**Kick-off: remote control humanoid toy robot**

Our retail customers want an indoor robot that a child can drive, pose and play with from the first minute. We plan 150,000 a year.

**What it does**
- It travels over smooth, hard floors at 0.15 m/s or more, forward and back, and turns on the spot. It can travel smoothly or look as if it walks, with its arms swinging in time.
- It talks, its eyes light up, and it tells a hand held before its left side from one before its right.
- The child sets the arms by hand at shoulder, elbow and wrist. An arm that is forced must give way and work again afterwards.
- An infrared remote with 20 keys commands it and records moves.

**Limits**
- Height to the top of the head: 360 mm at most.
- Mass: 750 g at most, with remote and all cells.
- Remote: within 170 × 100 × 35 mm, for two AA cells. They are reached only with a tool, and no fastener may come loose.
- It stands on a 5° slope, facing up or down, with the arms in any pose.
- A 70 N pull on any part that a child can grip, hands, head and feet included, must free nothing.

**Power**
- A 3.7 V lithium cell gives 1.5 hours of play.
- It charges from 5 V through micro-USB B within 2.5 hours, and the robot stays off meanwhile.

**Making it**
We design and assemble in house. Our toy-trade suppliers cover die casting, stamping, plastics and rubber moulding, springs and wire, turned parts, textiles, printing and painting, electronics, motors and batteries.

**Design reasoning**

**Feet that look as if they walk**

The robot has to travel, turn and seem to walk, so the legs come first. True stepping means standing on one foot. With hips 74 mm apart and a robot of about 530 g, the standing hip must hold 5.2 N × 37 mm = 0.19 N m, and ankles or hips must also shift the weight sideways. That takes at least four strong drives, and each step can end in a fall. A single gait motor with one-way wheels in the feet is simpler, but it can't reverse. I put a motor and a driven wheel in each boot. Both running make a glide; one at a time makes a step; running them against each other turns the robot once the legs reach the ends of their stride.

If the leg were one stiff piece swinging 10° about the hip, the foot would tilt with it. Over the 62 mm between wheel and toe roller, one end would rise 62 × sin 10° = 11 mm. So the leg is a parallelogram: a 58 mm thigh and a hidden bar parallel to it keep the boot flat. A rocker in the pelvis ties the legs together so that they swing oppositely, and a light spring centres it. At full stride the spring asks about 0.5 N at each foot.

The motor is a flat 130 type, taken as 5,600 rpm and 1.2 mN m stalled on 3.7 V. A worm would give the reduction in one stage, but it wastes more torque, and a child who pushes the robot along would load teeth that can't turn back. Four spur stages of module 0.5, one of 8:25 and three of 11:25, give 36.7:1. On a 24 mm tyre that is 153 rpm, or 0.19 m/s unloaded. Stalled, at 65% efficiency, it is 1.2 × 36.7 × 0.65 = 29 mN m, or 2.4 N of push a foot. Each tyre carries only about 1.5 N, so on a clear floor it slips before the motor stalls.

The axle lies 27 mm behind the knee, as far back as the heel allows, and the roller 35 mm in front. With hanging arms the centre of mass is about 140 mm high and 1.4 mm behind the hips. Facing uphill, the robot tips at atan(25.6 / 140) = 10°.

**A child pulls on the feet**

A 70 N pull across the feet acts about 150 mm below the hip pin. On a 4.5 mm pin that is 10.5 N m over 8.9 mm³, or 1,170 MPa. Hard-drawn spring wire can come back from that; mild steel would stay bent, and a 3 mm pin would see over three times the stress. Hip pin and stride pin are pressed into the pelvis frame. The stride pin carries the upper ends of both bars, and also stops the stride in a curved slot in each thigh.

Fore and aft, 70 N at the sole acts 97 mm below the knee. The bar holds it on a lever that shrinks to 11.8 mm at one end of the stride, so it takes 580 N. A flat acetal bar would buckle early, so I give it a cross section, 7 mm each way: π² × 2,800 × 79 / 58² = 650 N.

**Arms that swing, and give way**

The boot's drive is 45 mm long over motor and gearbox. Two more for the shoulders, end to end, would fill the 88 mm chest. Instead an acetal rod on each thigh reaches into the chest, and its peg moves a crank on the shoulder axis. The ±10° stride becomes about ±13° of arm swing against the arm's own leg.

A stiff link would break when a child turns the arm. The crank therefore drives through 20 face teeth on a sprung slip hub. The spring presses with 11.5 N, and the teeth should click past at about 90 mN m; an arm held level asks about 23. Lift, elbow and wrist are friction joints, each with a greased 10 × 2 mm O-ring squeezed to 1.6 mm. They should hold about 130 mN m, still to be measured.

A 70 N pull on the hand turns the arm until it lies along the pull, where the joints allow. Square to the shoulder axis, it then acts 16 mm outside the trunk. One bearing in the trunk wall would let the hub tilt, so a second one holds the slip hub's rim further in. The hub's 6 mm stem then sees about 44 MPa, which acetal can take once in a while. A pull straight outward is worse: the lift stops at 30°, so the hand keeps a lever of 129 × cos 30° = 112 mm, and 7.8 N m is more than the hub can bear. A hand held forward and pulled inward meets the other stop, at −6°, with 70 N × 128 mm = 9.0 N m. The hub must therefore be steel throughout, as a core inside its stem would be too thin; the full 6 mm see 44 × 128 / 16 = 350 MPa. The shoulder shell must get a metal core, and both bearings be worked out for 9 N m; all this takes from the 110 g still free.

**Shells and moulds**

At 150,000 a year the bodywork is injection moulded ABS: 1.8 mm walls in trunk and arms, 1.5 mm in helmet, legs and remote. Each link of arm and leg splits along one seam into two halves that leave the mould without slides, so their bosses, ribs and bearings run with the mould's pull. Gears, wheels, cranks, bars and rods are acetal, the slip hub PA6, the tyres TPE. Visor and sensor windows are smoked polycarbonate, through which eyes and infrared shine.

For gestures, two infrared emitters fire in turn and a receiver between them hears the echo. Each sits in its own black sleeve, pressed on a black board, so that light can't pass between them inside the chest.

The remote has a silicone mat with 20 keys, each with a carbon pill. Its cell door has two hooks and one M2.5 screw, whose neck is 1.8 mm thick in a 2.1 mm hole. The thread can't be pulled back through, but it can still be turned out.

**Leads, assembly and repair**

Only the motor leads cross moving joints. A rib in the boot pinches them; they run inside the knee's tongue and the thigh, leave by a window at the hip, and pass a clip on the pelvis frame. Two fins on the cell cover keep them off the arm rods.

Legs slide onto the pelvis pins. That chassis is screwed into the trunk's front; then the arms are hung and capped, and the head is screwed in. The back carries main board, speaker, cell and charging socket. It is plugged in while it lies beside the front, and closes as a lid with five screws. The same five give access to the robot's plugs; two more free the cover over the cell.

**Against the brief**

- Height: met, 321 mm with straight legs, of 360 allowed.
- Mass: to be worked out again with the new metal in shoulders and pelvis. The budget is 566 g; the pieces as sized come nearer 640 g, still under 750.
- Speed: to be tested. The robot holds 0.15 m/s as long as total drag stays under about 1 N.
- Walking look, reversing, turning, recorded moves: to be tested. There are no encoders, so moves are timed and will drift.
- Slope: to be tested. Hanging arms give 10° uphill; both arms stretched backward bring it down to an estimated 6.3°. Downhill the rollers stand further out: atan(36.4 / 140) = 15° with hanging arms. The wheels have no brake, so gear drag must also keep the robot from rolling.
- Arms that give way: to be tested at the shoulder's clicks; missed at the lift's stops, 30° and −6°, where nothing slips. These must be made to yield and return. An arm passes the helmet only when it is straight and lifted outward.
- Pull of 70 N: missed for a hand pulled straight outward, or inward when held forward, which breaks the shoulder hub, and for a foot pulled fore and aft, which crushes the ABS round the pelvis pins; to be tested elsewhere. Sideways pulls also put 70 N × 84 mm = 5.9 N m on the elbow and 70 N × 97 mm = 6.8 N m on the knee, for which their ABS halves and screws must be worked out. The leg bar has only a tenth in hand, and the hip pin works hard. A foot pulled fore and aft also presses the stride pin on its ABS rests in the trunk with 580 × 27 / 13 = 1,200 N, and the stride stop adds to that. On 3 × 4 mm of ABS this is already 100 MPa, about twice what it bears, so they will crush. Steel plates must spread the load there, and both pins be sized anew: the hip pin takes the 580 N the other way, 25 mm outside the frame, which already bends it to 1,600 MPa, and the stride stop's 70 N × 57 / 14.3 = 280 N, 15 mm outside, brings that to about 2,000. The hip pin's seat in the frame gets at least 580 × 47 / 20.4 = 1,340 N on 4.5 × 4 mm, or 74 MPa, so the frame must be die-cast metal instead of ABS.
- Play: 0.5 Ah at an estimated 0.3 A is 1.7 hours; to be tested.
- Charging: 0.3 A needs about two hours with the taper; to be tested. The charging input drops the power latch, so the robot stays off. The charger sheds up to 0.6 W, perhaps 70 K of rise, which needs measuring.
- Remote: size met, 149 × 85 × 27 mm over keys and emitter, of 170 × 100 × 35 allowed, with 20 keys and two AA cells. That the door screw stays captive isn't shown: when loosened, its thread meets the door after 1.4 mm but leaves the insert only after 4.4, so it can turn itself out. The insert must sit 3 mm deeper, with a longer neck to match.
- Speech, eyes and gestures: to be tested, above all the gesture range.

Two more weaknesses stay open. Play in the leg pivots lets the trunk rock by about 0.9°, which closer holes would cut. The soles clear the floor by 1.5 mm and the boots aren't sealed, so this is a robot for smooth, clean floors, not for carpet. The brief doesn't promise clean ones, so the wheels must be tried with dust and hair, and shielded if they jam.

Four points are still missing from the model that follows, and all hold up its release:

- the steel shoulder hubs and the shells' metal cores, with their bearings
- the metal pelvis frame and the steel plates at the stride pin, with both pins sized anew
- lift stops that yield
- the deeper insert and longer neck for the door screw

design.py (build123d, millimetres) builds the pieces and their assembly, and ends with product, the parts list, where each made piece names the folder of its shop programs. Its other words: bodies: what moves as one, the first standing still; joins: how the copies of a body hold; joints: a tree, each at 0 in the pose drawn; stops: copies that meet at the end of a range; loops: pins that close a linkage; couples: gears, screws, belts and cables; followers: pushed along until they touch; rolls: how it runs on the floor; springs: their two ends; cables: drawn only; order: each copy with the way it comes from, and how far; show: about six seconds of the product at work; along: threaded on before the wire is fixed; beside: lies by the product; window: a spring in windows of both bodies; yearly: how many are made in a year; spec: the ratings, loads, sizes and flows of such a product; drives: what moves each axis; tools: tool points with their payload. Part 1 of 4:

FILE: design.py
"""Infrared toy robot that glides and shuffles on wheels in its boots, with its remote.

A half shell is drawn lying on its seam: x across, y up the limb, z out of the seam. It is its skin less its hollow.
Rows give a skin's sizes along y: (y, half width, height) or (y, x from, x to, height).
"""

import math
from bisect import bisect
from functools import cache
from itertools import accumulate

from build123d import *


def slope(degrees):
    return math.tan(math.radians(degrees))


def polar(radius, degrees, x=0, y=0):
    return x + radius * math.cos(math.radians(degrees)), y + radius * math.sin(math.radians(degrees))


def flipped(points):
    return tuple((-x, y) for x, y in points[::-1])


def symmetric(half):
    """A whole outline from its right half."""
    return (*half, *(p for p in flipped(half) if p[0]))


def pair(*outlines):
    return [o for half in outlines for o in (half, flipped(half))]


def both(*places):
    return tuple((s * x, y) for x, y in places for s in (1, -1))


def oblong(x0, y0, x1, y1):
    return (x0, y0), (x1, y0), (x1, y1), (x0, y1)


# Moulding
WALL, THIN_WALL = 1.8, 1.5  # of trunk and arms; of helmet, legs and remote
DRAFT, END_DRAFT, RIB_DRAFT = 1.0, 1.5, 0.6
RIB, LEAD_IN = 1.2, 0.3
GAUGE_DEEP = 4.5  # where a drafted hole has its size
TALL = 45  # higher than any half shell

# Thread-forming screws 2.3 and their bosses
SCREW_D, SCREW_HEAD_D, SCREW_HEAD_H = 2.3, 4.4, 1.9
SCREW_HEAD = (SCREW_HEAD_D / 2, 0), (SCREW_HEAD_D / 2, 1.1), (1.45, SCREW_HEAD_H), (0, SCREW_HEAD_H)
SCREW_LONG, SCREW_SHORT = 8, 6
PILOT_D, PILOT_DEEP, CLEAR_D, WELL_D = 1.8, 17, 2.6, 5.0
WASHER_BORE, WASHER_D, WASHER_T = 2.7, 6, 0.5
BOSS_D, WELL_BOSS_D = 4.8, 7.4
SPIGOT_H, SCREW_SEAT = 1.0, 2.6
FIT = 0.1  # a side, where one moulding locates in another
PLAY = 0.2  # in running fits
BOARD_T = 1.2

# Sections of the skins: corners as (inset, height, softness), in parts of the row's width and height
ROUND = ((0.005, 0.3, 0), (0.1, 0.72, 0), (0.34, 1, 0), (0.45, 1, 0))
FULL = ((0.005, 0.35, 0), (0.04, 0.75, 0), (0.2, 1, 0), (0.4, 1, 0))
OPEN = ((0.003, 0.6, 0), (0.01, 0.85, 0), (0.15, 1, 0), (0.4, 1, 0))
BEVELLED = ((0.02, 0.7, 0.2), (0.22, 1, 0.2))
SQUARE = ((0.01, 0.85, 0.25), (0.1, 1, 0.25))

# Helmet; y is the height above the floor
HEAD_BACK = 2.5  # its seam lies behind the trunk's
HELMET_FRONT = ((254.3, 15, 15), (257, 19.5, 20.5), (263, 23.6, 25.3), (270, 25.4, 28), (282, 26, 29.5), (292, 25.8, 29.5), (299, 24.4, 27.3), (306, 20.5, 23), (312, 15.5, 17), (315, 9, 10))
HELMET_BACK = tuple((y, w, round(0.82 * h)) for y, w, h in HELMET_FRONT)
CREST_FRONT = ((296, 8.5, 27), (305, 8.5, 26.5), (313, 8.8, 22.5), (318, 9, 15.5), (320, 8.6, 9))
CREST_BACK = ((296, 8.5, 22.5), (305, 8.5, 22), (313, 8.8, 17), (318, 9, 11), (320, 8.6, 5))
FOREHEAD = ((295.5, 8.8, 31.8), (298.5, 8.2, 32.6), (305, 7, 31.2), (310.5, 6.2, 28))
CHIN = ((255.5, 15.5, 20.5), (258, 15.5, 24), (265, 14, 29.3), (267, 13, 28.8))
MOUTH = ((264, 10.8, 29.6), (266.5, 10.6, 31), (274.6, 10.2, 31.2))
MOUTH_SLOT, MOUTH_SLOT_Z = oblong(-6.3, 269.6, 6.3, 271.2), 30.5
FOREHEAD_SLOTS = oblong(-2.6, 301.4, 2.6, 302.6), oblong(-2.4, 305.2, 2.4, 306.4)
BROW_BAND = oblong(-30, 290, 30, 298)
TEMPLE_PANEL = (12, 297), (22, 297), (19.8, 303), (12, 303)
TEMPLE_FRAME = (10, 297), (12.4, 297), (13.2, 302.2), (19.2, 302.2), (21.4, 297), (23.4, 297), (20.4, 304), (11, 304)
CREST_PANEL, CREST_PANEL_Z = oblong(-5.7, 312.6, 5.7, 320), 14.4
JAW = symmetric(((0, 257), (16.4, 257), (12, 268), (0, 268)))
DOME_RIB = (11, 306), (17, 306), (19.5, 309), (17, 319), (11, 319)
DOME_RIDGE = (8, 313.4), (16, 310.6), (16.6, 312.4), (8, 315.4)
VISOR_WINDOW = symmetric(((0, 291.3), (12, 291.5), (21.9, 293.2), (21.6, 287), (21.6, 276.5), (15.5, 270), (11.5, 270), (11.5, 275.4), (0, 275.4)))
VISOR_SIDE = oblong(21, 276.5, 30, 293.2)  # the window's sides end in a flat, not in a feather edge
VISOR_FACE, VISOR_STEP, VISOR_BACK = 0.5, THIN_WALL + 2 * FIT, 2.9  # under the skin
VISOR_TABS = oblong(-15, 289.5, 15, 293.2), *pair(((12, 268.6), (15.5, 268.6), (18.5, 271.5), (16, 274), (12, 274)))
VISOR_POSTS, VISOR_POST_D, VISOR_EDGE_Z = both((6, 279.5), (10.5, 289.5)), 2.8, 14  # it stands on the eye board, clear of the lamps
EAR_Y, EAR_RIB_X, EAR_FLANGE_X, EAR_RIM_X, EAR_RIM_D = 283, 22.4, 23.6, 26.6, 25.6
EAR_D, EAR_FLANGE_D, EAR_FLANGE_T = 20.6, 22.8, 1.3
EAR_CAP = ((10.3, 3.2), (10, 4.8), (8.6, 5.9), (8.1, 5.9), (7.5, 7.3), (5.8, 8.2), (5.2, 8.2), (4.2, 9.3), (2.4, 10), (0, 10))
EAR_INSIDE = ((0, 8.3), (3, 7.7), (6.3, 5.6), (8.4, 3.6), (8.7, 0))
NECK_Y, NECK_W, NECK_DEEP, NECK_BORE = (248.6, 260), 11, 9.5, 9
NECK_FLANGE_Y, NECK_FLANGE_W, NECK_FLANGE_DEEP = (249, 251.9), 14, 12.2  # all round, under the trunk's top
NECK_SCREW, NECK_TAB_W = (-8, 245.3), 6  # a tab under the neck holds the head in the trunk's front
NECK_RIB = oblong(-6.4, 249, -5, 255)  # it carries the tab
HEAD_SCREWS = ((0, 304.8), *both((14, 264.5)))
EYE_AT, EYE_BOARD_Z = both((13.5, 286)), 15.5
EYE_BOARD = symmetric(((0, 266.5), (4, 266.5), (17, 277), (17, 295), (13.5, 300.5), (0, 300.5)))
EYE_SCREWS, EYE_WIRES = (*both((10, 296.8)), (0, 270.4)), (0, 283)  # screws behind brow and mouth take a push on the visor

# Trunk; y is the height above the floor
CHEST_FRONT = ((188.5, 35.5, 24), (194, 39, 26.3), (202, 42.4, 28.3), (211, 44, 29.6), (217, 42.6, 29.8), (226, 40.2, 29.2), (240, 36.4, 25.6), (248, 34.2, 21.5), (252, 32, 17.5), (254, 27, 13.5))
CHEST_BACK = tuple((y, w, h) for (y, w, _), h in zip(CHEST_FRONT, (25, 27, 28, 28.5, 28.5, 28.5, 26.5, 22, 17.5, 13.5)))
CHEST_SECTION = ((0.01, 0.55, 0.18), (0.13, 0.79, 0), (0.32, 1, 0), (0.46, 1, 0))
WAIST_FRONT, WAIST_BACK = ((176, 31.5, 20), (197, 32.5, 22)), ((176, 31.5, 23), (197, 32.5, 24))
PELVIS_FRONT = ((139.5, 12, 10), (142.5, 17, 14), (157, 20.5, 18.5), (166, 25.5, 20.5), (175, 34.5, 22), (178.5, 37.4, 22.4), (184, 37.2, 22.4))
PELVIS_BACK = tuple((y, w, h) for (y, w, _), h in zip(PELVIS_FRONT, (15, 20, 22, 23, 24, 24.4, 24.4)))
PELVIS_SECTIONS = {True: ((0.012, 0.5, 0.15), (0.27, 1, 0.15)), False: ((0.012, 0.74, 0.15), (0.14, 1, 0.15))}
BACKPACK = ((195, 22, 30), (198.5, 24, 33), (243.5, 24, 33), (247, 19, 27))
BACKPACK_FLOOR = 33 - WALL
BUCKLE = ((179, 17, 25.6), (187.6, 18, 26))
BUCKLE_SECTION = ((0.01, 0.91, 0.04), (0.2, 0.98, 0), (0.4, 1, 0), (0.47, 1, 0))
BUCKLE_PLATE, BUCKLE_TOP = oblong(-5.4, 180.2, 5.4, 187), 26.8
BUCKLE_EYES = pair(oblong(1, 182.4, 3.2, 184.8))
APRON = ((170.4, 10.4, 22.8), (175.4, 17.4, 23.4), (180.5, 17.8, 23.6))
APRON_PLATE, APRON_TOP = symmetric(((0, 172.6), (10, 172.6), (13.2, 176), (13.2, 179.5), (0, 179.5))), 24.4
APRON_FRAME = symmetric(((0, 167), (11, 167), (20.5, 174), (21.5, 182.5), (18.7, 182.5), (18, 175), (10, 169.7), (0, 169.7)))
CODPIECE = symmetric(((0, 154), (9, 154), (15.5, 161), (16, 167.5), (10.5, 165), (0, 165)))
CROTCH_CLASP = ((158, 4, 20.8), (163, 4.3, 22.6), (168.2, 4.3, 22.8))
CROTCH_RIB = symmetric(((0, 143.5), (5, 143.5), (2.8, 152.3), (0, 152.3)))
BELLY_PANEL = oblong(-15.5, 189.8, 15.5, 199.5)
RIB_PANEL = (17, 189.8), (31, 189.8), (34.5, 199), (17, 199)
COLLAR_PANEL = (7.5, 242), (16, 242), (18, 247.5), (9.5, 247.5)
COLLAR_TAB = symmetric(((0, 233), (3.8, 233), (6, 241), (4.5, 247.5), (0, 247.5)))
COLLAR = symmetric(((0, 248), (14, 248), (19.4, 249.8), (22.6, 252), (22.6, 260), (20, 260), (19.6, 252.6), (14, 250), (0, 250)))
STRAP = (23.5, 234.3), (26.7, 234.3), (27.3, 249), (27.3, 260), (23.9, 260), (23.9, 249)
BUTTON_Y, BUTTON_D, BEZEL_D, BEZEL_TOP = 226, 16, 23.4, 32
BUTTON_FLANGE_D, BUTTON_FLANGE_T, BUTTON_TOP = 18, 1.2, 34
BUTTON_GAP = 0.5  # over the switch's stem, more than the stack's tolerances
BUTTON_SPRING_D, BUTTON_WIRE, BUTTON_FREE, BUTTON_COILS = 5, 0.4, 9.5, 6
BEZEL_TAB = oblong(9, 223.6, 17.7, 227.4)
SENSOR_Y, SENSOR_PITCH, SENSOR_D, SENSOR_TOP = 208.5, 13.5, 10, 31.2
SENSORS = tuple((k * SENSOR_PITCH, SENSOR_Y) for k in (-1, 0, 1))
SENSOR_BORE, SENSOR_MOUTH_D, SENSOR_LIP = 7.5, 6.6, 1
SENSOR_FOOT_D, SENSOR_FOOT_H, SENSOR_WALL, SENSOR_BOSS_D, LENS_T = 11.8, 6, 1.1, 14, 1  # sleeve and lens widen round the receiver
SENSOR_BLOCK = symmetric(((0, 200.6), (22, 200.6), (22, 209.5), (17.5, 215.2), (8.5, 215.2), (6, 217), (0, 217)))
SENSOR_FLUTES = (*pair(((5, 202.4), (8.5, 202.4), (7.4, 208.5), (8.2, 213.4), (5.3, 213.4), (6.1, 208.5))), ((-3.4, 200), (3.4, 200), (0, 202.6)))
CHEST_PLATE = ((22.2, 200.3), (39, 200.3), (41.8, 211), (40.6, 219), (32, 248), (27.6, 248.8), (27, 234), (23.2, 234), (23.6, 249.2), (20, 249.2), (16.6, 241.6), (6.3, 241.6),
               (4, 233), (9, 227.6), (16.4, 227.6), (17.9, 226.4), (17.9, 224.6), (16.4, 223.4), (9, 223.4), (5, 218), (8.6, 215.4), (17.6, 215.4), (22.2, 209.6))
PLATE_BORDER = (21, 199), (41, 199), (44, 211), (43, 220), (34, 250), (29.6, 250), (38.4, 218.6), (39.4, 211), (37.2, 202.8), (21, 202.8)
PLATE_T, PLATE_BORDER_T, PLATE_GAP = 1.9, 1.2, 0.08  # the gap takes the paint
PLATE_SCREW, PLATE_PEG, PLATE_PEG_D, PLATE_BOSS_Z, PLATE_SCREW_Z = (27, 206), (16, 235), 2.6, 18, 15.8
BELLY_Y, BELLY_SEAT, BELLY_TOP = 195, 26.2, 28.6
BELLY_INSERT = symmetric(((0, -2.8), (3.8, -2.8), (6.6, 0), (3.8, 2.8), (0, 2.8)))
TRIM_SCREWS = (*both(PLATE_SCREW), (0, BELLY_Y))
TRUNK_SCREWS = (*both((25, 245.5), (25.5, 179.5)), (0, 143.6))
HIP_WINDOW, HIP_WINDOW_DEEP = oblong(13, 145, 30, 161.3), {True: 5.6, False: 15.4}
HIP_SLEEVE_X, PIN_REST_T, PIN_REST_Z = 24.6, 3, (9.5, 11.6)  # the sleeves' slotted end walls carry the stride pin close to the thighs
THRUST_RIB_Y = 163.2

# Electrics in the trunk
CHEST_BOARD_Z = 21
CHEST_BOARD = symmetric(((0, 201.5), (20, 201.5), (20, 224), (9, 232), (0, 232)))
CHEST_SCREWS, CHEST_WIRES_Y = both((15, 220.5)), 218.5
MAIN_BOARD_Z = 20  # its back, behind the seam
MAIN_BOARD = oblong(-19.5, 200, 19.5, 243)
MAIN_SCREWS = both((16, 203.8), (16, 239.2))
SOCKETS = {"left motor": (8, 207.5), "right motor": (-8, 207.5), "charger": (0, 207.5), "speaker": (-13, 215), "eyes": (8.5, 239)}
CHEST_SOCKET, CHEST_WAYS, CELL_SOCKET, CELL_WAYS = (-3.5, 239), 6, (14, 213.2), 3
SPEAKER_Y, SPEAKER_SEAT, SPEAKER_RING_H = 225.5, 30, 2
SPEAKER_SLOTS = tuple(oblong(-w, SPEAKER_Y + y - 1, w, SPEAKER_Y + y + 1) for y, w in ((-8, 6), (-4, 10), (0, 11), (4, 10), (8, 6)))
USB_Y, USB_BOARD_Z = 205.4, 25.8  # the middle of the socket, and the back of its board
SOCKET_BOARD, USB_SCREWS, USB_WIRES = oblong(-11.5, -5.5, 11.5, 4.2), both((8, 0)), (0, -3.6)
CELL_Y, CELL_PLAY, CELL_RIM = 184.5, 0.5, 13.3  # the cell lies in a ribbed pocket, under a screwed cover
CELL_BED, CELL_BED_TOP, CELL_PAD, CELL_PAD_T = 21.1, 190, oblong(-15, 173.5, 15, 189.5), 2.5  # foam presses it on the cover, and leaves it room to swell
CELL_NOTCH_Y, COVER_T, COVER_SCREWS = (188.6, 195.4), 1.4, both((22, 186))
FENCE_X, FENCE_Y, FENCE_H = 10.6, (179, 198), 19  # two fins on the cover keep all leads from the arm rods

# Shoulders; x runs outward along their axis
SHOULDER_X, SHOULDER_Z, SHOULDER_TILT = 55, 235, 15
SHOULDER_SEAT = 16  # from the middle of the shoulder to its flat inner face
LIFT_RANGE, CLEAR_LIFT, ELBOW_RANGE = (-6, 30), 25, (0, 90)
SHELL_RING = ((-26, 17.5), (-14, 22.7), (-5, 24.3), (4, 23.6))  # (along, radius)
SHELL_DOME = ((5, 22), (12, 19.3), (17.8, 14))
SHELL_KNOB = ((18.4, 12.4), (21.7, 6.8), (22.9, 0))
SHELL_ROOM = ((-26, 15.7), (-14, 20.9), (-5, 22.4), (5, 20.1), (15.6, 13.2), (20.9, 0))
SHELL_SCREWS = (0, 0), (1, 15.5)
SHELL_OPENING_DEEP, CHEEK_RIB_L = 13.5, 6

# Arms; x runs back, y up the limb, z outward
UPPER_ARM, FOREARM = 45, 47
ARM_R, ARM_CHEEK = 9.5, 8
ARM_HEAD = ((-15, ARM_CHEEK, 9), (0, ARM_CHEEK, 9.3), (5, ARM_CHEEK, 7.8), (9, ARM_CHEEK - 1, 3.8))
ARM_HEAD_SECTION = ((0.001, 0.8, 0.1), (0.2, 1, 0.2))  # flat where its ring bears
ARM_NECK = ((-30, ARM_R, ARM_R), (-9, ARM_R, ARM_R))
ARM_COLLAR = ((-32.5, 11.6, 12), (-31, 12.8, 13.4), (-28, 12.8, 13.4), (-25.5, 10.5, 10.8))
ARM_SCREW = (0, -25.5)
PIVOT_HOLE = WELL_BOSS_D + 0.3
ELBOW_R, ELBOW_H = 9.5, 7.5
FOREARM_ROWS = ((-FOREARM, 10.4, 11.2), (-42, -11.8, 12, 12.8), (-31, -14, 14.5, 14), (-19, -13.6, 16, 14.3), (-13, -12.4, 16, 14.2), (-9.8, -11.6, 15.6, 14))
ELBOW_CAP = ((-17, -4, 15.4, 13.6), (-4, -4, 15.2, 13.6), (4.5, 0, 12.8, 12))
ELBOW_EAR_D, ELBOW_EAR_H, ELBOW_RING_D, ELBOW_RING_H = 17, 14.6, 10.6, 16.4
FOREARM_DROP = ((-38, 0, 13, 2.6), (-34, 0, 15.4, 4.8), (-22, 0, 17.4, 7), (-11, 0, 17.6, 8), (-4, 0, 15.8, 4.5))
FOREARM_KEEL = ((-34, 0, 15.5, 1), (-22, 0, 18, 1.5), (-11, 0, 18.2, 1.7), (-4.6, 0, 16.4, 1.2))
WRIST_BAND = oblong(-20, 0.3 - FOREARM, 20, 4 - FOREARM)
FOREARM_BADGE = ((-31, -14.6, 0, 2.6), (-24, -15.1, 0, 3.6), (-14.5, -13.5, 0, 6))
FOREARM_PANEL = (-6, -41), (5, -41), (8, -30), (8, -13), (-7, -13), (-8, -30)
FOREARM_SCREW = (1, -33)
RING_BORE, RING_CORD, RING_GAP = 10, 2, 1.6  # greased O-rings, squeezed by a fifth, hold lift, elbow and wrist
WRIST_WALL = 3  # the forearm's end takes the pull on the hand
WRIST_R, WRIST_FLANGE_R, WRIST_FLANGE = RING_BORE / 2, 7, (WRIST_WALL + RING_GAP - FIT, WRIST_WALL + 4)
HAND_OUTLINE = ((-36, -14.6, 17.2), (-33.5, -15.8, 18.8), (-25, -17, 20), (-16.5, -17, 18), (-6, -14.6, 14.5), (-0.15, -12.5, 12.8))
HAND_PLATE = tuple((*row, h) for row, h in zip(HAND_OUTLINE, (5.4, 7, 8.2, 8.6, 8.2, 7.4)))
PALM = tuple((*row, h) for row, h in zip(HAND_OUTLINE, (9, 11, 12, 12, 11, 9)))
HAND_PANEL = (-9, -30), (13, -30), (14.6, -20), (17.4, -20), (12.6, -4), (-12.6, -4), (-15.6, -21), (-12, -21)
KNUCKLE_BAND = oblong(-13.8, -35.2, 16.6, -32.4)
HAND_BADGE, HAND_BADGE_H = ((-10.8, -1.2), (11.8, -1.2), (11.2, -15), (5, -28.6), (-5.4, -13.6)), 11.2
FINGERS = ((-15.2, -6.3, 21), (-7.3, 2, 20.6), (1, 10.2, 18.4), (9.2, 17.8, 16.4))  # (from, to, curl)
KNUCKLE_Y, KNUCKLE_Z, FINGER_BEND_Y, FINGER_TIP_Y = -36.8, 8.5, -31.6, -17.4
THUMB = ((-24, -18.6, -10, 16), (-21, -19.8, -8, 19), (-14, -20, -8, 17), (-8, -18.8, -8, 12), (-4, -16.6, -8, 8))
THUMB_BACK = tuple((*row[:3], h) for row, h in zip(THUMB, (3.6, 4.4, 5, 4.6, 3.8)))
GRIP_HOLE, GRIP_HOLE_DEEP = (-30.6, -26.6), 7  # beside the thumb
HAND_SCREW = (2, -11.5)

# Legs; x runs back, y up the limb, z out of the seam
LEG_X, HIP_Z, THIGH = 37, 156, 58
STRIDE, STRIDE_POSE = 10, 9
KNEE = (0, HIP_Z - polar(THIGH, STRIDE_POSE)[0])
PIN_D, PIN_PLAY, PIN_BOSS_D = 3, 0.1, 6  # at the knee
BAR_AT = (13, -6)  # the parallelogram's second pivot from hip and knee
BAR_W, BAR_T, BAR_RIB_W, BAR_RIB_H = 7, 3, 2.4, 7
BAR_TOP_D, BAR_TOP_L, BAR_FOOT_D, BAR_FOOT_L, BAR_LEAD_IN = 8.2, 14, 7.4, 10, 0.8  # its eyes
THIGH_OUTLINE = ((-45, -22, 20), (-41.5, -24.4, 20.8), (-24, -24, 21.4), (-19.5, -23.6, 21.5), (-15, -23, 21.5), (0, -18.5, 21), (10, -12.5, 16.5), (16.5, -5, 8))
THIGH_SIDE, THIGH_TAPER = 14.8, 4.2  # the flat outer face at the hip, and its lean
THIGH_OUTER = tuple((*row, round(THIGH_SIDE - row[0] * slope(THIGH_TAPER), 2) - 2.5 * (row[0] > 15)) for row in THIGH_OUTLINE)
THIGH_INNER = tuple((*row, h) for row, h in zip(THIGH_OUTLINE, (18, 18.6, 18.6, 16.5, 11.4, 10, 7, 4)))
THIGH_FRONT, THIGH_BACK = ((0.045, 0.6, 0.3), (0.21, 1, 0.2)), ((0.02, 0.7, 0.3), (0.12, 1, 0.2))
THIGH_SCREWS = (0, 9.6), (-7.8, -THIGH)  # behind the pelvis and the boot's ear
HIP_LAND, HIP_LAND_Z, HIP_LAND_T, HIP_BOSS_D = symmetric(((0, -12), (5, -12), (6.2, 5.8), (0, 5.8))), 11, 3.2, 7.6
HIP_WIRE_WINDOW = oblong(7, 2.2, 13.6, 7.4)  # the motor's plug, 5.8 x 4.5, passes through it
EYE_GUIDE_Z, EYE_GUIDE_BACK = 4, oblong(14, -13.4, 25, 1)  # a pocket that keeps the bar's upper eye behind the stride slot
THIGH_INSERT = (-11, -41), (3, -41), (11, -34), (11, 2), (6, 7.5), (-4, 7.5), (-11, -8)
INSERT_H, INSERT_WALL = 4.6, 1.4
INSERT_NOTCHES = tuple(oblong(-3, y - 1.2, 6.5, y + 1.2) for y in (-30, -20, -10, 1))
INSERT_SCREWS, INSERT_BOSS_Z, INSERT_SCREW_Z = ((-4, -14), (-4, -33)), 11.4, 9.6  # from inside the thigh
TONGUE_R, TONGUE_H = 16.5, 10.4
TONGUE, TONGUE_NECK, TONGUE_NECK_H = oblong(-20, -THIGH - 8, 7.4, -38), oblong(-8, -49, 5.6, -41), TONGUE_H - THIN_WALL
TONGUE_WIRE_X, TONGUE_NOTCH_W, TONGUE_NOTCH_H = 4.3, 2, 1.1  # the motor's leads run inside the tongue and leave it within the boot
BAR_WAY = oblong(7.8, -47, 17.9, -40)
SOLE = 1.5
FOOT = ((SOLE, -52.5, 41, 29.6), (6, -53.5, 41.3, 31), (14, -54.5, 41.2, 31.5), (19.5, -54, 40.3, 30.6), (25, -47, 38.5, 27.8), (30, -32, 37, 25.3), (34, -18, 35, 22))
FOOT_TOE, FOOT_HEEL = ((0.055, 0.74, 0.22), (0.28, 1, 0.3)), ((0.02, 0.6, 0.4), (0.15, 0.98, 0.3))
SHIN = ((22, -19, 35, 27), (36, -21, 34.5, 28.6), (48, -22.5, 33.5, 28.6), (62, -23, 30.5, 26.3), (78, -22, 25.8, 22.4), (91.5, -21.2, 22, 19.6), (96.7, -19.6, 20.5, 17.8))
SHIN_FRONT, SHIN_BACK = ((0.025, 0.58, 0.2), (0.3, 1, 0.25)), ((0.02, 0.58, 0.4), (0.17, 1, 0.4))
INNER_FOOT_LESS = 5.5
INNER_SHIN_LESS = (5.3, 6, 6, 4.6, 2.8, 1.4, 1)
INSTEP = ((22, -45, 0, 14), (28, -41.5, 0, 13.6), (36, -25, 0, 12.8), (40, -22, 0, 12.5), (47, -23, 0, 12.5))
CUFF = ((45, -26.3, 0, 15.4), (49, -27.4, 0, 16.2), (60, -27, 0, 16), (70, -25.3, 0, 13.2), (77, -22.6, 0, 7))
CUFF_BANDS = oblong(-40, 44, -10, 48.6), oblong(-40, 50.4, -19, 53)
CUFF_BAR, CUFF_BAR_W = oblong(-40, 60.8, -23, 62.4), 8
SHIN_PLATE, TOE_RIDGE = oblong(-30, 66, -18, 92), oblong(-60, 23, -39, 24.8)
TOE_BAND = (-60, 9), (-30, 9), (-26, 2.6), (45, 2.6), (45, 17), (-24, 17), (-29, 20), (-60, 20)
TOE_BUMPER, TOE_BUMPER_W = oblong(-60, 2.6, -49, 10), 14
FOOT_PANEL = (-38, 22.5), (-12, 20), (-8, 28), (-26, 29)
SHIN_RIDGE = (-16.5, 88), (-13, 88), (-6, 33), (-13, 29), (-18, 38)
CALF_PANEL = (-4, 54), (20, 54), (17, 80), (-7, 80)
ANKLE_AT, ANKLE_D, ANKLE_H, ANKLE_CAP_D, ANKLE_DISH = (8, 36), 27, 2.4, 15, 0.8
ANKLE_GROOVE, ANKLE_STUD_D = ((10.3, 0.1), (10.7, -0.5), (11.3, -0.5), (11.7, 0.1)), 8  # (radius, height over the disc)
KNEE_EAR_D, KNEE_EAR_H, KNEE_RING_D, KNEE_RING_H = 22, 20.2, 13, 22.2
KNEE_PIN_L, BAR_PIN_L, ROLLER_PIN_L, BAR_WEB_L = 36, 28, 20, 11
KNEE_OPENING = oblong(-TONGUE_R - 0.7, KNEE[1] - 6, 18.4, KNEE[1] + 15)
BOOT_SCREWS = (-48.6, 15.4), (-22.1, 56.6), (23.5, 47)
TOE_SCALLOP_Z, TOE_SCALLOP_W = 12.4, 4  # the toe's well breaks out in a scallop, which leaves no feather edge
HEEL_GATE_X, HEEL_GATE_Y, GATE_FLAT_H = 42.4, 8, 1.6  # a flat on the back of the heel, where the gate is cut off
WIRE_GRIP, WIRE_GRIP_W, WIRE_PINCH = (5, 75), 7, 0.15  # a slotted rib pinches the leads and takes the pull off the motor's tags

# Linkage in the trunk
FRAME_Z, FRAME_T, FRAME_W, FRAME_FRONT, FRAME_BACK = 167, 3, 12.2, 15, 17.4
FRAME_TAB_W, FRAME_TAB_L, CHEEK_T = 14, 2.8, 4
FRAME_WEB_Z, FRAME_WEB_T, FRAME_WEB_H, FRAME_SCREWS = 8, 2.2, 13, both((5.2, 161))  # its web is screwed to the trunk's front
WIRE_CLIP, WIRE_CLIP_W, WIRE_CLIP_H = (10.4, 12.2), 5, 2.6  # a slotted rib on each side holds a motor's leads behind the arm rod
CHEEK = (-7.4, 0), (17.2, 0), (17, -19), (14.6, -21.4), (11, -21.4), (-3, -16), (-7.4, -12)
HIP_PIN_D, HIP_PIN_L, STRIDE_PIN_D, STRIDE_PIN_L = 4.5, 99, 4, 86  # 70 N across the feet bend the hip pin to 1170 MPa
PIN_TIGHT = 0.08  # both are pressed into the frame
ROCKER_Z, ROCKER_T, ROCKER_HUB_D, ROCKER_BALL_D, ROCKER_NECK_W = 172, 3.6, 10.4, 6.4, 4.8  # 35 N on each boot load it to 30 MPa
ROCKER_TAIL_T, ROCKER_LUG_D, ROCKER_POST_D, ROCKER_SEAT_D, ROCKER_LIP = 1.8, 2.6, 6.6, 8.4, 1
ROCKER_SEAT = ROCKER_Z - ROCKER_T / 2 - FRAME_Z  # over the frame
ROCKER_TOP = ROCKER_SEAT + ROCKER_T + ROCKER_LIP + 2 * PLAY
CENTRING_Y, CENTRING_WINDOW, CENTRING_D, CENTRING_WIRE, CENTRING_FREE, CENTRING_COILS = -11, 12, 4, 0.45, 13, 8
ROD_X, ROD_T, ROD_L = 15.6, 3, 41  # its outer face
ROD_SPIGOT_D, ROD_HUB_D, ROD_SCREW, ROD_PEG_D, ROD_PEG_L = 7.6, 9.6, (0, -7.6), 3.9, 17.4
ROD_W, ROD_SLOT_H, ROD_KEY_D, ROD_KEY_H = 13, 5.6, 4.8, 1.4  # the end of its screw boss is keyed in the thigh
ROD_WAIST = 4.5  # where the core pins of its holes meet
ROD_ACCESS_D = 4.8  # the thigh's upper screw is driven through this hole
ROCKER_ARM = ROD_X - ROD_T / 2
HUB_JOURNAL_D, HUB_HEAD, HUB_FLANGE_D, HUB_STEM_D, HUB_END_D = 8, 14, 15, 6, 4.5
HUB_HEAD_T, HUB_FLANGE_T = (1.9, 4), (-4.9, -3.1)  # along the axis, from the shoulder's flat face
THRUST_T = (HUB_FLANGE_T[1] + FIT, -FIT)  # lands on both sides of the trunk's wall
SADDLE_T, SADDLE_W, CAP_W, CAP_EAR_T, CAP_REACH = -14.2, 1.6, 2.6, 2.4, 12.4  # the second bearing, round the slip hub's rim
HUB_CORES, HUB_PILOT_DEEP = ((4, -3.5), (2.2, -10.4)), 8.5  # (diameter, end)
HUB_KEY_R, HUB_KEY_W = 4.3, 1.6  # two keys, so far out that the slip hub still slides under torque
SLIP_T, SLIP_TEETH, SLIP_R, SLIP_TOOTH_H = -17, 20, (5.5, 8), 0.8  # flanks of 32 degrees
SLIP_DISC, SLIP_SLEEVE_D, SLIP_TRAVEL = 2.5, 8.6, 1.1
SLIP_RIM_D, SLIP_RIM_L, SLIP_LIP = 16.6, 4.6, 1
SLIP_SPRING_D, SLIP_WIRE, SLIP_FREE, SLIP_COILS = 11, 1, 13, 3  # 11.5 N: it slips at about 90 mN m, and a level arm asks 23
SLIP_FITTED = HUB_FLANGE_T[0] - SLIP_T - SLIP_DISC
CRANK_T, CRANK_L, CRANK_FORK, CRANK_W = 2.8, 34.5, 27, 8.4
ARM_SWING_IN = 22  # degrees about the rod's peg, as an arm is fitted
HUB_END_T = SLIP_T - SLIP_TOOTH_H / 2 - CRANK_T, SLIP_T + FIT

# The gearbox is drawn about its axle, with z = 0 on the gear side of its base
# Drive in each boot
MODULE, PRESSURE_ANGLE, SHIFT, BACKLASH = 0.5, 20, 0.35, 0.08
MOTOR_TEETH, PINION_TEETH, WHEEL_TEETH = 8, 11, 25
STAGE = MODULE * (PINION_TEETH + WHEEL_TEETH) / 2
SHAFTS_Y = (3 * STAGE, 2 * STAGE, STAGE)
MOTOR_Y = SHAFTS_Y[0] + MODULE * (MOTOR_TEETH + WHEEL_TEETH) / 2
RATIO = WHEEL_TEETH / MOTOR_TEETH * (WHEEL_TEETH / PINION_TEETH) ** 3
GEAR_W, PINION_W, GEAR_STEP, FIRST_GEAR_Z = 2, 3, 2.6, 2.2
SHAFT_D, SHAFT_L, SHAFT_BORE, SHAFT_SEAT, SHAFT_BOSS_D, GEAR_BOSS_D = 2, 14, 2.12, 2.06, 4.4, 4.1
SHAFT_TIGHT = 0.05  # the knurls of axle and motor shaft, which bite deeper
BOX_Z, BOX_LEAN, BOX_INSIDE, BOX_WALL, BOX_R, BOX_TOP = 8.2, 35, SHAFT_L + 2 * PLAY, 1.4, 8.2, MOTOR_Y + 5.2
BOX_SCREWS = (*both((BOX_R + 1.3, 1.5 * STAGE)), (0, BOX_TOP + BOX_R + 0.9))
BOX_PEGS, BOX_PEG_D, BOX_PEG_L = (0.5 * STAGE, MOTOR_Y - 3), 3, 1.8
CRADLE_H = 10
LID_BEVEL, LID_INNER_BEVEL, TYRE_ROOM = 2.8, 2, 1  # the lid's corner and the tyre lie in shallow pockets of the heel
TYRE_D, TYRE_W, RIM_D, RIM_FLANGE_D, TYRE_TIGHT, RIM_RIBS = 24, 7, 20, 21.4, 0.5, 12
AXLE, AXLE_L, AXLE_BORE, AXLE_SOCKET_Z = (27, TYRE_D / 2), 32, 2.2, 5  # far back in the heel, so that the robot doesn't fall on its back
AXLE_GEAR_Z = FIRST_GEAR_Z + 3 * GEAR_STEP
ROLLER_X, ROLLER_D, ROLLER_W = -35, 18, 10

# Remote; x across, y up, z out of the seam
REMOTE_AT, REMOTE_TURN = (-171, -3), 22
REMOTE = symmetric(((0, 5), (31, 5), (36.8, 0), (64.4, 0), (74.6, 12.7), (66.3, 51), (70, 63), (65.7, 75), (56.7, 83.8), (32, 83.8), (30, 82.4), (0, 82.4)))
REMOTE_FRONT, REMOTE_BACK = 6, 19.8
FIELD, FIELD_Z = symmetric(((0, 13.8), (50.5, 13.8), (50.5, 36), (56.3, 42.5), (56.3, 62), (48, 73.6), (22.5, 73.6), (17.5, 68.6), (0, 68.6))), 4.5
REMOTE_PANELS = (*pair(((53.6, 25), (53.6, 35), (62.5, 43.5), (65.6, 28), (65, 25)), ((53.6, 23.6), (65.8, 23.6), (66.2, 20), (61, 15), (53.6, 15)), oblong(40, 6.4, 57, 8.4),
                       ((33, 79), (33, 81), (55.4, 81), (63.4, 73), (66.6, 64), (64.6, 63), (61.6, 72), (54.4, 79)), ((41, 2.6), (43, 4.8), (61, 4.8), (61, 2.6))),
                 oblong(-60, 10, 60, 11.8), oblong(-2.4, 76, 2.4, 80.6), symmetric(((0, 71), (16.4, 71), (21.4, 76), (46, 76), (46, 77.6), (20.6, 77.6), (15.8, 72.6), (0, 72.6))))
CLUSTER_AT = both((33.3, 54.6))
WAY_KEY = symmetric(((0, 6.9), (7, 6.9), (12.5, 12.7), (10.4, 15.7), (0, 15.7)))
TURN_KEY = (8, -4.4), (14.4, -11), (18.6, -6.6), (18.6, 6.6), (14.4, 11), (8, 4.4)
KEYS = (*(tuple((cx + x, cy + y) for x, y in key) for cx, cy in CLUSTER_AT
          for key in (WAY_KEY, tuple((x, -y) for x, y in WAY_KEY[::-1]), *pair(TURN_KEY), oblong(-6, -5.1, 6, 5.1))),
        symmetric(((0, 56), (9.3, 56), (11.4, 58.6), (8.4, 65.2), (0, 65.2))), symmetric(((0, 42.7), (10, 47), (10, 51.7), (8.4, 53.5), (0, 53.5))),
        symmetric(((0, 27.8), (7.6, 27.8), (11, 33), (9.2, 35.8), (0, 35.8))), *pair(oblong(20.8, 27.8, 37.2, 35.8)),
        *(oblong(19.3 * k - 8.3, 18.3, 19.3 * k + 8.3, 26) for k in range(-2, 3)))
KEY_TOP, KEY_R = 7, 1
KEY_GAP = 0.3  # each key is this much smaller all round, so that its web can bend
REMOTE_LAMP_Y, REMOTE_LEADS_Y, REMOTE_EYE = 76, 70.8, ((0, 74.4), 1.3)

# Inside the remote
MAT_T, MAT_WEB, KEY_STROKE, PILL_D, PILL_T, PILL_POST_D = 1.5, 0.5, 0.4, 4, 0.5, 5
REMOTE_BOARD = symmetric(((0, 15.5), (52, 15.5), (54.4, 40), (54.4, 64), (47, 73), (0, 73)))
REMOTE_PEGS, REMOTE_PEG_D, REMOTE_SOCKET = both((45, 32)), 2.6, (48.5, 39)
REMOTE_SCREWS, REMOTE_SEAT = both((61, 13), (57.5, 72)), 4.3
REMOTE_POSTS = (*both((45, 21), (36, 43), (46, 62), (20, 63), (20, 18.5)),)
BAY_Y, BAY_X, BAY_W, BAY_FLOOR, BAY_WALL, AA_PITCH = 39.5, 29.3, 30.2, 3.3, 1.5, 15
DOOR, DOOR_T = oblong(-BAY_X - 2, 14.5, BAY_X + 2, 64.5), 1.6
DOOR_SCREW, DOOR_SEAT, DOOR_FLOOR, DOOR_HOLE, DOOR_SWING = (0, 60.2), 15.8, 1.6, 2.1, 20  # the screw is turned through the narrow hole once, and then can't be pulled out of the door
HOOK_X, HOOK_W, HOOK_T, HOOK_REACH, HOOK_ROOT = 12, 8, 1.4, 2.1, 3
CAPTIVE_D, CAPTIVE_L, CAPTIVE_NECK_D, CAPTIVE_NECK_L, INSERT_D, INSERT_L = 2.5, 6, 1.8, 3, 3.5, 4  # M2.5, in a brass insert
CONTACT_T, CONTACT_H, CONTACT_SLOT, CONTACT_EDGE = 0.3, 14.7, 0.5, 0.9
LEAF_W, LEAF_ROOT, LEAF_ANGLE, LEAF_BEND_R, LEAF_GAP = 5, 12.4, 25, 1.2, 0.6
LEAF_REACH, LEAF_PRELOAD = 2.5, 2  # to a cell's cap; degrees further than the cell holds it
CELL_SPRING_D, CELL_WIRE, CELL_FREE, CELL_COILS = 5.2, 0.5, 9, 4  # 6 N on a cell's base, 4 N on the shortest
BARB_Y, BARB_W, BARB_ROOT, BARB_ANGLE, BARB_REACH = 13.5, 1.6, 2, 8, 1  # each strip's barbs spring out under ledges in the bay's end walls
TERMINAL_W, TAB_W, TAB_L, TAB_EYE, TAB_WINDOW = 15.2, 3, 2.8, 1.2, (3.4, 5)
TERMINAL_Y = BAY_W / 2 + CONTACT_EDGE - TERMINAL_W / 2
PLUS_TERMINAL, MINUS_TERMINAL = (TERMINAL_W, [0], [TERMINAL_Y - BARB_Y], True), (TERMINAL_W, [], [BARB_Y - TERMINAL_Y], True)  # (width, leaves, barbs, tab)
CELL_BRIDGE = (BAY_W + 2 * CONTACT_EDGE, [-AA_PITCH / 2], [-BARB_Y, BARB_Y], False)

# Bought parts
MOTOR_D, MOTOR_FLATS, MOTOR_L, MOTOR_CAP, MOTOR_SHAFT_L = 20.1, 15.1, 25, 5, 9.4  # size 130 (FA-130 outline)
MOTOR_BOSS_D, MOTOR_BOSS_H, MOTOR_TAIL_D, MOTOR_TAIL_H, MOTOR_SHAFT_END = 6.15, 1.7, 10, 2.3, 1.3
MOTOR_TABS, MOTOR_TAB_L = (-2.5, 2.5), 2
MOTOR_RPM, MOTOR_STALL, GEAR_EFFICIENCY = 5600, 0.0012, 0.65  # on 3.7 V; N m
CELL_T, CELL_W, CELL_L, CELL_TAPE = 6, 25, 37, 4  # pouch cell 602535
AA_D, AA_L, AA_CAP_D, AA_CAP_H = 14.3, 50.3, 5.1, 1.2  # IEC LR6
SPEAKER_D, SPEAKER_H, SPEAKER_RIM, SPEAKER_TRAY, SPEAKER_CUP = 28, 5, 2, 3.1, 13.5
LAMP_D, BIG_LAMP_D, LEAD_D, LEAD_PITCH, LEAD_HOLE = 3, 5, 0.5, 2.54, 0.9
RECEIVER, RECEIVER_PITCH = (5.6, 3.6, 3.4), 1.9
SWITCH_W, SWITCH_BODY, SWITCH_H, SWITCH_STEM_D, SWITCH_TRAVEL = 6, 3.5, 5, 3.5, 0.25
SOCKET_PITCH, SOCKET_HOLE, SOCKET_W, SOCKET_H, PLUG_TOP, PLUG_TIGHT = 2, 0.75, 4.5, 6, 8, 0.04  # JST PH
USB_W, USB_H, USB_L, USB_PLUG = 7.5, 2.6, 6.4, (6.9, 1.85)  # upright micro-USB B
USB_PITCH, USB_ROWS, USB_PIN_HOLE, USB_LEG_X, USB_LEG_HOLE = 0.65, (0.22, -0.78), 0.44, 3.575, 1.35
WIRE_D = 0.8  # 28 AWG

LEFT, RIGHT = 1, -1
SIDES = {LEFT: "Left", RIGHT: "Right"}
POSE = {LEFT: (3, 14, 88, 90), RIGHT: (2, -5, 60, 12)}


def control_points(near, far):
    """The control polygon of a section, from the seam on one side over the top to the seam on the other."""
    corners = [(0, 0, 0), *near, *((1 - x, z, r) for x, z, r in far[::-1]), (1, 0, 0)]
    points = [(0, 0)]
    for a, (x, z, r), b in zip(corners, corners[1:], corners[2:]):
        toward = [(x + (p[0] - x) * r, z + (p[1] - z) * r) for p in (a, b)]
        points += [toward[0], (x, z), toward[1]] if r else [(x, z)]
    return [*points, (1, 0)]


def row_at(rows, y):
    """(x from, x to, height) at y, on curves through the rows that never overshoot them."""
    rates = [[(v - u) / (b[0] - a[0]) for u, v in zip(a[1:], b[1:])] for a, b in zip(rows, rows[1:])]
    slopes = [rates[0], *([2 * p * q / (p + q) if p * q > 0 else 0 for p, q in zip(a, b)] for a, b in zip(rates, rates[1:])), rates[-1]]
    k = min(max(bisect([r[0] for r in rows], y) - 1, 0), len(rows) - 2)
    h = rows[k + 1][0] - rows[k][0]
    t = min(max((y - rows[k][0]) / h, 0), 1)
    return [(1 + 2 * t) * (1 - t) ** 2 * a + t * (1 - t) ** 2 * h * p + t * t * (3 - 2 * t) * b + t * t * (t - 1) * h * q
            for a, b, p, q in zip(rows[k][1:], rows[k + 1][1:], slopes[k], slopes[k + 1])]


def inset_row(rows, y, wall):
    """The row at y of the surface that lies wall inside the skin (outside it, if wall is negative)."""
    turns = [math.radians(a) for a in range(-85, 86, 5)] if wall else [0]
    near = [(row_at(rows, y + wall * math.sin(a)), wall * math.cos(a)) for a in turns]
    most, least = (max, min) if wall > 0 else (min, max)
    return most(r[0] + w for r, w in near), least(r[1] - w for r, w in near), least(r[2] - w for r, w in near)

@cache
def body(rows, near, far=None, wall=0, faceted=False):
    """A drafted half body lofted through rows. With wall: the room inside it, which runs a little past the seam."""
    rows = [r if len(r) == 4 else (r[0], -r[1], r[1], r[2]) for r in rows]
    first, last = rows[0][0] + max(wall, wall / 2), rows[-1][0] - max(wall, wall / 2)
    if faceted:
        stations = [first, *(r[0] for r in rows if first + 0.5 < r[0] < last - 0.5), last]
    else:
        fine = [(y := first + (last - first) * k / 120, *inset_row(rows, y, wall)) for k in range(121)]
        run = [0, *accumulate(math.hypot(b[0] - a[0], max(abs(v - u) for u, v in zip(a[1:], b[1:]))) for a, b in zip(fine, fine[1:]))]
        count = 2 * len(rows) + 1
        spots = [(min(bisect(run, s := run[-1] * k / count) - 1, 119), s) for k in range(count + 1)]
        stations = [fine[i][0] + (fine[i + 1][0] - fine[i][0]) * (s - run[i]) / (run[i + 1] - run[i]) for i, s in spots]
    shape = control_points(near, far or near)
    knots = [0] * 3 + list(range(len(shape) - 2)) + [len(shape) - 3] * 3
    sections = []
    for y in stations:
        x0, x1, high = inset_row(rows, y, wall)
        tilt = slope(END_DRAFT) * (first + last - 2 * y) / (last - first)
        flat = [Vector(x0 + (x1 - x0) * u + (1 - 2 * u) * slope(DRAFT) * high * v, y + tilt * high * v, high * v) for u, v in shape]
        for end, inner in ((0, 1), (-1, -2)):
            flat[end] -= (flat[inner] - flat[end]) / flat[inner].Z
        sections.append(Wire([Edge.make_bspline(flat, knots, 3), Edge.make_line(flat[-1], flat[0])]))
    return Solid.make_loft(sections, faceted).split(Plane.XY.offset(-0.5 if wall > 0 else 0))


def inset(points, by):
    """The outline with every side moved inward."""
    turn = math.copysign(1, sum(a[0] * b[1] - b[0] * a[1] for a, b in zip(points, (*points[1:], points[0]))))
    moved = []
    for k, p in enumerate(points):
        ways = (Vector(p) - Vector(points[k - 1])).normalized(), (Vector(points[(k + 1) % len(points)]) - Vector(p)).normalized()
        a, b = (Vector(-w.Y, w.X) * turn for w in ways)
        moved.append(tuple(Vector(p) + (a + b) * by / (1 + a.dot(b)))[:2])
    return tuple(moved)


def rim(points, z, radius):
    wire = Wire.make_polygon([(x, y, z) for x, y in points])
    return Face(wire).fillet_2d(radius, wire.vertices()).outer_wire() if radius else wire


def stack(*levels, radius=0):
    """A faceted solid through levels of (outline, height)."""
    return Solid.make_loft([rim(points, z, radius) for points, z in levels], True)


def pad(points, base, top=TALL, draft=RIB_DRAFT, radius=0):
    """An outline at the height base, raised or sunk to top with draft; a negative draft widens it."""
    return stack((points, base), (inset(points, abs(top - base) * slope(draft)), top), radius=radius)


def rib(points, base=0):
    """A rib whose free edge lies at base; it thickens toward the wall that carries it."""
    return pad(points, base, draft=-RIB_DRAFT)


def post(at, d, base, top=TALL, draft=RIB_DRAFT):
    """A round post or hole of diameter d at the height base, which narrows toward top."""
    plane, high = Plane((*at, base), z_dir=(0, 0, top - base)), abs(top - base)
    return Solid.make_cone(d / 2, d / 2 - high * slope(draft), high, plane) if draft else Solid.make_cylinder(d / 2, high, plane)


def lying(start, end, d):
    """A round bar or bore between two points; in the seam, if they have no z."""
    way = Vector(end) - Vector(start)
    across = Vector(0, 0, -1).cross(way).cross(way)
    return Solid.make_cylinder(d / 2, way.length, Plane(start, x_dir=across, z_dir=way))


def turned(profile, at=(0, 0)):
    """A profile of (radius, z), revolved about an upright axis."""
    return Solid.revolve(Face(Wire.make_polygon([(at[0] + r, at[1], z) for r, z in profile])), 360, Axis((*at, 0), (0, 0, 1)))


def tube(at, d, bore, base, top=TALL, deep=None):
    """A boss whose free end lies at base. It thickens toward its root; its hole has draft and a lead-in, and is blind if deep is given."""
    way, high = math.copysign(1, top - base), abs(top - base)
    mouth, foot = (bore / 2 + (GAUGE_DEEP - z) * slope(RIB_DRAFT) for z in (LEAD_IN, deep or high))
    floor = [(0, top), (0, base + deep * way), (foot, base + deep * way)] if deep else [(foot, top)]
    return turned([(mouth + LEAD_IN, base), (d / 2, base), (d / 2 + high * slope(RIB_DRAFT), top), *floor, (mouth, base + LEAD_IN * way)], at)


def bore(at, d, low, high, lead=LEAD_IN, waist=None):
    """A through hole with a lead-in at both ends; with waist, it is drafted both ways from that height."""
    ends = [d / 2 + (0 if waist is None else abs(z - waist) * slope(RIB_DRAFT)) for z in (low, high)]
    return turned([(0, low), (ends[0] + lead, low), (ends[0], low + lead), *([] if waist is None else [(d / 2, waist)]), (ends[1], high - lead), (ends[1] + lead, high), (0, high)], at)


def screw_boss(at, d=BOSS_D):
    """The boss that takes a shell screw."""
    return tube(at, d, PILOT_D, -SPIGOT_H, deep=PILOT_DEEP)


def spigot(at):
    """The end of a screw boss, which stands past the seam and locates the other half."""
    return tube(at, BOSS_D, PILOT_D, -SPIGOT_H, 0)


def well_boss(at):
    """The boss round a screw's well, with a socket that leads in the other half's spigot."""
    socket = BOSS_D / 2 + FIT
    return turned([(0, SPIGOT_H), (socket, SPIGOT_H), (socket + FIT / 4, SPIGOT_H / 2), (socket + LEAD_IN + FIT, 0), (WELL_BOSS_D / 2, 0), (WELL_BOSS_D / 2 + TALL * slope(RIB_DRAFT), TALL), (0, TALL)], at)


def well(at, seat=SCREW_SEAT, base=-1):
    return turned([(0, base), (CLEAR_D / 2, base), (CLEAR_D / 2, seat), (WELL_D / 2, seat), (WELL_D / 2 + TALL * slope(RIB_DRAFT), TALL), (0, TALL)], at)


def relief(raised, outlines, radius=0, top=TALL):
    """Panels of these outlines, out of a body that stands a little proud of the skin; they end at the height top."""
    return [s for o in outlines for s in raised.intersect(pad(o, -1, top, radius=radius)).solids()]


def grooves(sunk, outlines, base):
    """What is cut away to sink these outlines to a body that lies under the skin."""
    return [pad(o, base, draft=-RIB_DRAFT).cut(sunk).solids().sort_by(SortBy.VOLUME)[-1] for o in outlines]


def half_shell(skin, hollow, bosses=()):
    with BuildPart() as shell:
        add(skin)
        add(hollow, mode=Mode.SUBTRACT)
        if bosses:
            add([spigot(at) for at in bosses])
    return shell.part


def other_hand(part, about=Plane.XY):
    with BuildPart() as twin:
        add(mirror(part, about, mode=Mode.PRIVATE))
    return twin.part


def neck(front, ends, width, deep, wall=0):
    """It is centred on the trunk's seam."""
    return body(tuple((y, width, deep + (HEAD_BACK if front else -HEAD_BACK)) for y in ends), FULL, wall=wall, faceted=True)


def helmet_bodies(front, wall=0):
    bodies = [body(HELMET_FRONT if front else HELMET_BACK, ROUND, wall=wall), body(CREST_FRONT if front else CREST_BACK, SQUARE, wall=wall),
              neck(front, NECK_Y, NECK_W, NECK_DEEP, wall)]
    if front:
        bodies += [body(FOREHEAD, BEVELLED, wall=wall), body(CHIN, BEVELLED, wall=wall, faceted=True), body(MOUTH, SQUARE, wall=wall, faceted=True)]
    return bodies


@cache
def helmet_skin(front):
    rows = HELMET_FRONT if front else HELMET_BACK
    with BuildPart() as skin:
        add(helmet_bodies(front))
        add(neck(front, NECK_FLANGE_Y, NECK_FLANGE_W, NECK_FLANGE_DEEP))
        for proud, outlines in ((0.4, pair(TEMPLE_PANEL)), (0.9, [BROW_BAND, *pair(TEMPLE_FRAME)]), (1.7, pair(DOME_RIB)), (2.4, pair(DOME_RIDGE))):
            add(relief(body(rows, ROUND, wall=-proud), outlines))
        add(lying((-TALL, EAR_Y), (TALL, EAR_Y), EAR_RIM_D).intersect(pad(oblong(-EAR_RIM_X, EAR_Y - EAR_RIM_D, EAR_RIM_X, EAR_Y + EAR_RIM_D), 0, draft=DRAFT)).solids())
        if front:
            (x, y), half = NECK_SCREW, NECK_TAB_W / 2
            add(pad(oblong(x - half, y - half, x + half, NECK_Y[0] + 1), 0, HEAD_BACK))
            add(post(NECK_SCREW, CLEAR_D, -1, HEAD_BACK, 0), mode=Mode.SUBTRACT)
            add(relief(body(rows, ROUND, wall=-1.2), [JAW]))
            add(grooves(body(CREST_FRONT, SQUARE, wall=0.5), [CREST_PANEL], CREST_PANEL_Z), mode=Mode.SUBTRACT)
            add(pad(MOUTH_SLOT, MOUTH_SLOT_Z, draft=-DRAFT), mode=Mode.SUBTRACT)
            add(grooves(body(FOREHEAD, BEVELLED, wall=0.5), FOREHEAD_SLOTS, 26), mode=Mode.SUBTRACT)
            add(grooves(body(rows, ROUND, wall=VISOR_BACK), [VISOR_WINDOW], 6), mode=Mode.SUBTRACT)
            add([pad(o, VISOR_EDGE_Z, draft=-RIB_DRAFT) for o in pair(VISOR_SIDE)], mode=Mode.SUBTRACT)
        else:
            add([well(at) for at in HEAD_SCREWS], mode=Mode.SUBTRACT)
    return skin.part


@cache
def helmet_hollow(front):
    with BuildPart() as hollow:
        add(helmet_bodies(front, THIN_WALL))
        add([pad(o, -1) for o in pair(oblong(EAR_RIB_X, EAR_Y - EAR_RIM_D / 2, TALL, EAR_Y + EAR_RIM_D / 2))], mode=Mode.SUBTRACT)
        add([screw_boss(at) if front else well_boss(at) for at in HEAD_SCREWS], mode=Mode.SUBTRACT)
        if front:
            add([rib(NECK_RIB), *(tube(at, BOSS_D, PILOT_D, EYE_BOARD_Z) for at in EYE_SCREWS)], mode=Mode.SUBTRACT)
        add(lying((-TALL, EAR_Y), (TALL, EAR_Y), EAR_D + 2 * FIT))
        add([lying((s * (EAR_FLANGE_X - FIT), EAR_Y), (s * (EAR_FLANGE_X + EAR_FLANGE_T + FIT), EAR_Y), EAR_FLANGE_D + 2 * FIT) for s in (1, -1)])
        add(lying((0, NECK_Y[0] - 1), (0, NECK_Y[1]), NECK_BORE))
    return hollow.part


def make_helmet_front():
    return half_shell(helmet_skin(True), helmet_hollow(True), HEAD_SCREWS)


def make_helmet_back():
    return other_hand(half_shell(helmet_skin(False), helmet_hollow(False)))


@cache
def visor_skin():
    with BuildPart() as skin:
        add(relief(body(HELMET_FRONT, ROUND, wall=VISOR_FACE), [inset(VISOR_WINDOW, FIT)]))
        add(relief(body(HELMET_FRONT, ROUND, wall=VISOR_STEP), VISOR_TABS))
    return skin.part


@cache
def visor_hollow():
    with BuildPart() as hollow:
        add([body(HELMET_FRONT, ROUND, wall=VISOR_BACK), pad(oblong(-TALL, NECK_Y[1], TALL, FOREHEAD[-1][0]), -1, VISOR_EDGE_Z, 0)])
        add([post(at, VISOR_POST_D, EYE_BOARD_Z, draft=-RIB_DRAFT) for at in VISOR_POSTS], mode=Mode.SUBTRACT)
    return hollow.part


def make_visor():
    return half_shell(visor_skin(), visor_hollow())


def make_ear_cap():
    with BuildPart() as cap:
        with BuildSketch(Plane.XZ):
            Polygon((EAR_FLANGE_D / 2, 0), (EAR_FLANGE_D / 2, EAR_FLANGE_T), (EAR_D / 2, EAR_FLANGE_T), *EAR_CAP, *EAR_INSIDE, align=None)
        revolve(axis=Axis.Z)
    return cap.part


def bare_board(outline, holes):
    """holes: (place, diameter)"""
    with BuildPart() as board:
        with BuildSketch():
            Polygon(*outline, align=None)
            for at, d in holes:
                with Locations(at):
                    Circle(d / 2, mode=Mode.SUBTRACT)
        extrude(amount=BOARD_T)
    return board.part


def leads(at, count, pitch, d):
    return [((at[0] + (k - (count - 1) / 2) * pitch, at[1]), d) for k in range(count)]


def wire_holes(at, count=2):
    return leads(at, count, SOCKET_PITCH, LEAD_HOLE)


def make_eye_board():
    return bare_board(EYE_BOARD, [*((at, CLEAR_D) for at in EYE_SCREWS), *(h for at in EYE_AT for h in leads(at, 2, LEAD_PITCH, LEAD_HOLE)), *wire_holes(EYE_WIRES)])


def trunk_bodies(front, wall=0):
    bodies = [body(CHEST_FRONT if front else CHEST_BACK, CHEST_SECTION, wall=wall),
              body(WAIST_FRONT if front else WAIST_BACK, FULL if front else PELVIS_SECTIONS[False], wall=wall, faceted=True),
              body(PELVIS_FRONT if front else PELVIS_BACK, PELVIS_SECTIONS[front], wall=wall, faceted=True)]
    extras = ((BUCKLE, BUCKLE_SECTION), (APRON, BUCKLE_SECTION)) if front else ((BACKPACK, SQUARE),)
    return [*bodies, *(body(rows, section, wall=wall, faceted=True) for rows, section in extras)]


def chest(proud):
    return body(CHEST_FRONT, CHEST_SECTION, wall=-proud)


def on_shoulder_axis(t, side=1, up=0):
    """The point t outside the shoulder's flat face, or one so far above the axis."""
    x, y = polar(up, 90 + SHOULDER_TILT, *polar(t - SHOULDER_SEAT, SHOULDER_TILT, SHOULDER_X, SHOULDER_Z))
    return side * x, y


def across_shoulders(start, end, half):
    """An outline across each shoulder's axis."""
    return pair(tuple(on_shoulder_axis(t, up=up) for t, up in oblong(start, -half, end, half)))


def outer_lands():
    """The shoulders' flat faces run on them."""
    return [land for s, o in zip((1, -1), across_shoulders(THRUST_T[0] + 1, THRUST_T[1], HUB_FLANGE_D))
            for land in lying(on_shoulder_axis(THRUST_T[0], s), on_shoulder_axis(1, s), HUB_FLANGE_D).intersect(pad(o, 0)).solids()]


def inner_lands():
    """The hubs' flanges run on them."""
    return [rib(o) for o in across_shoulders(THRUST_T[0], THRUST_T[1] - 1, HUB_FLANGE_D / 2)]
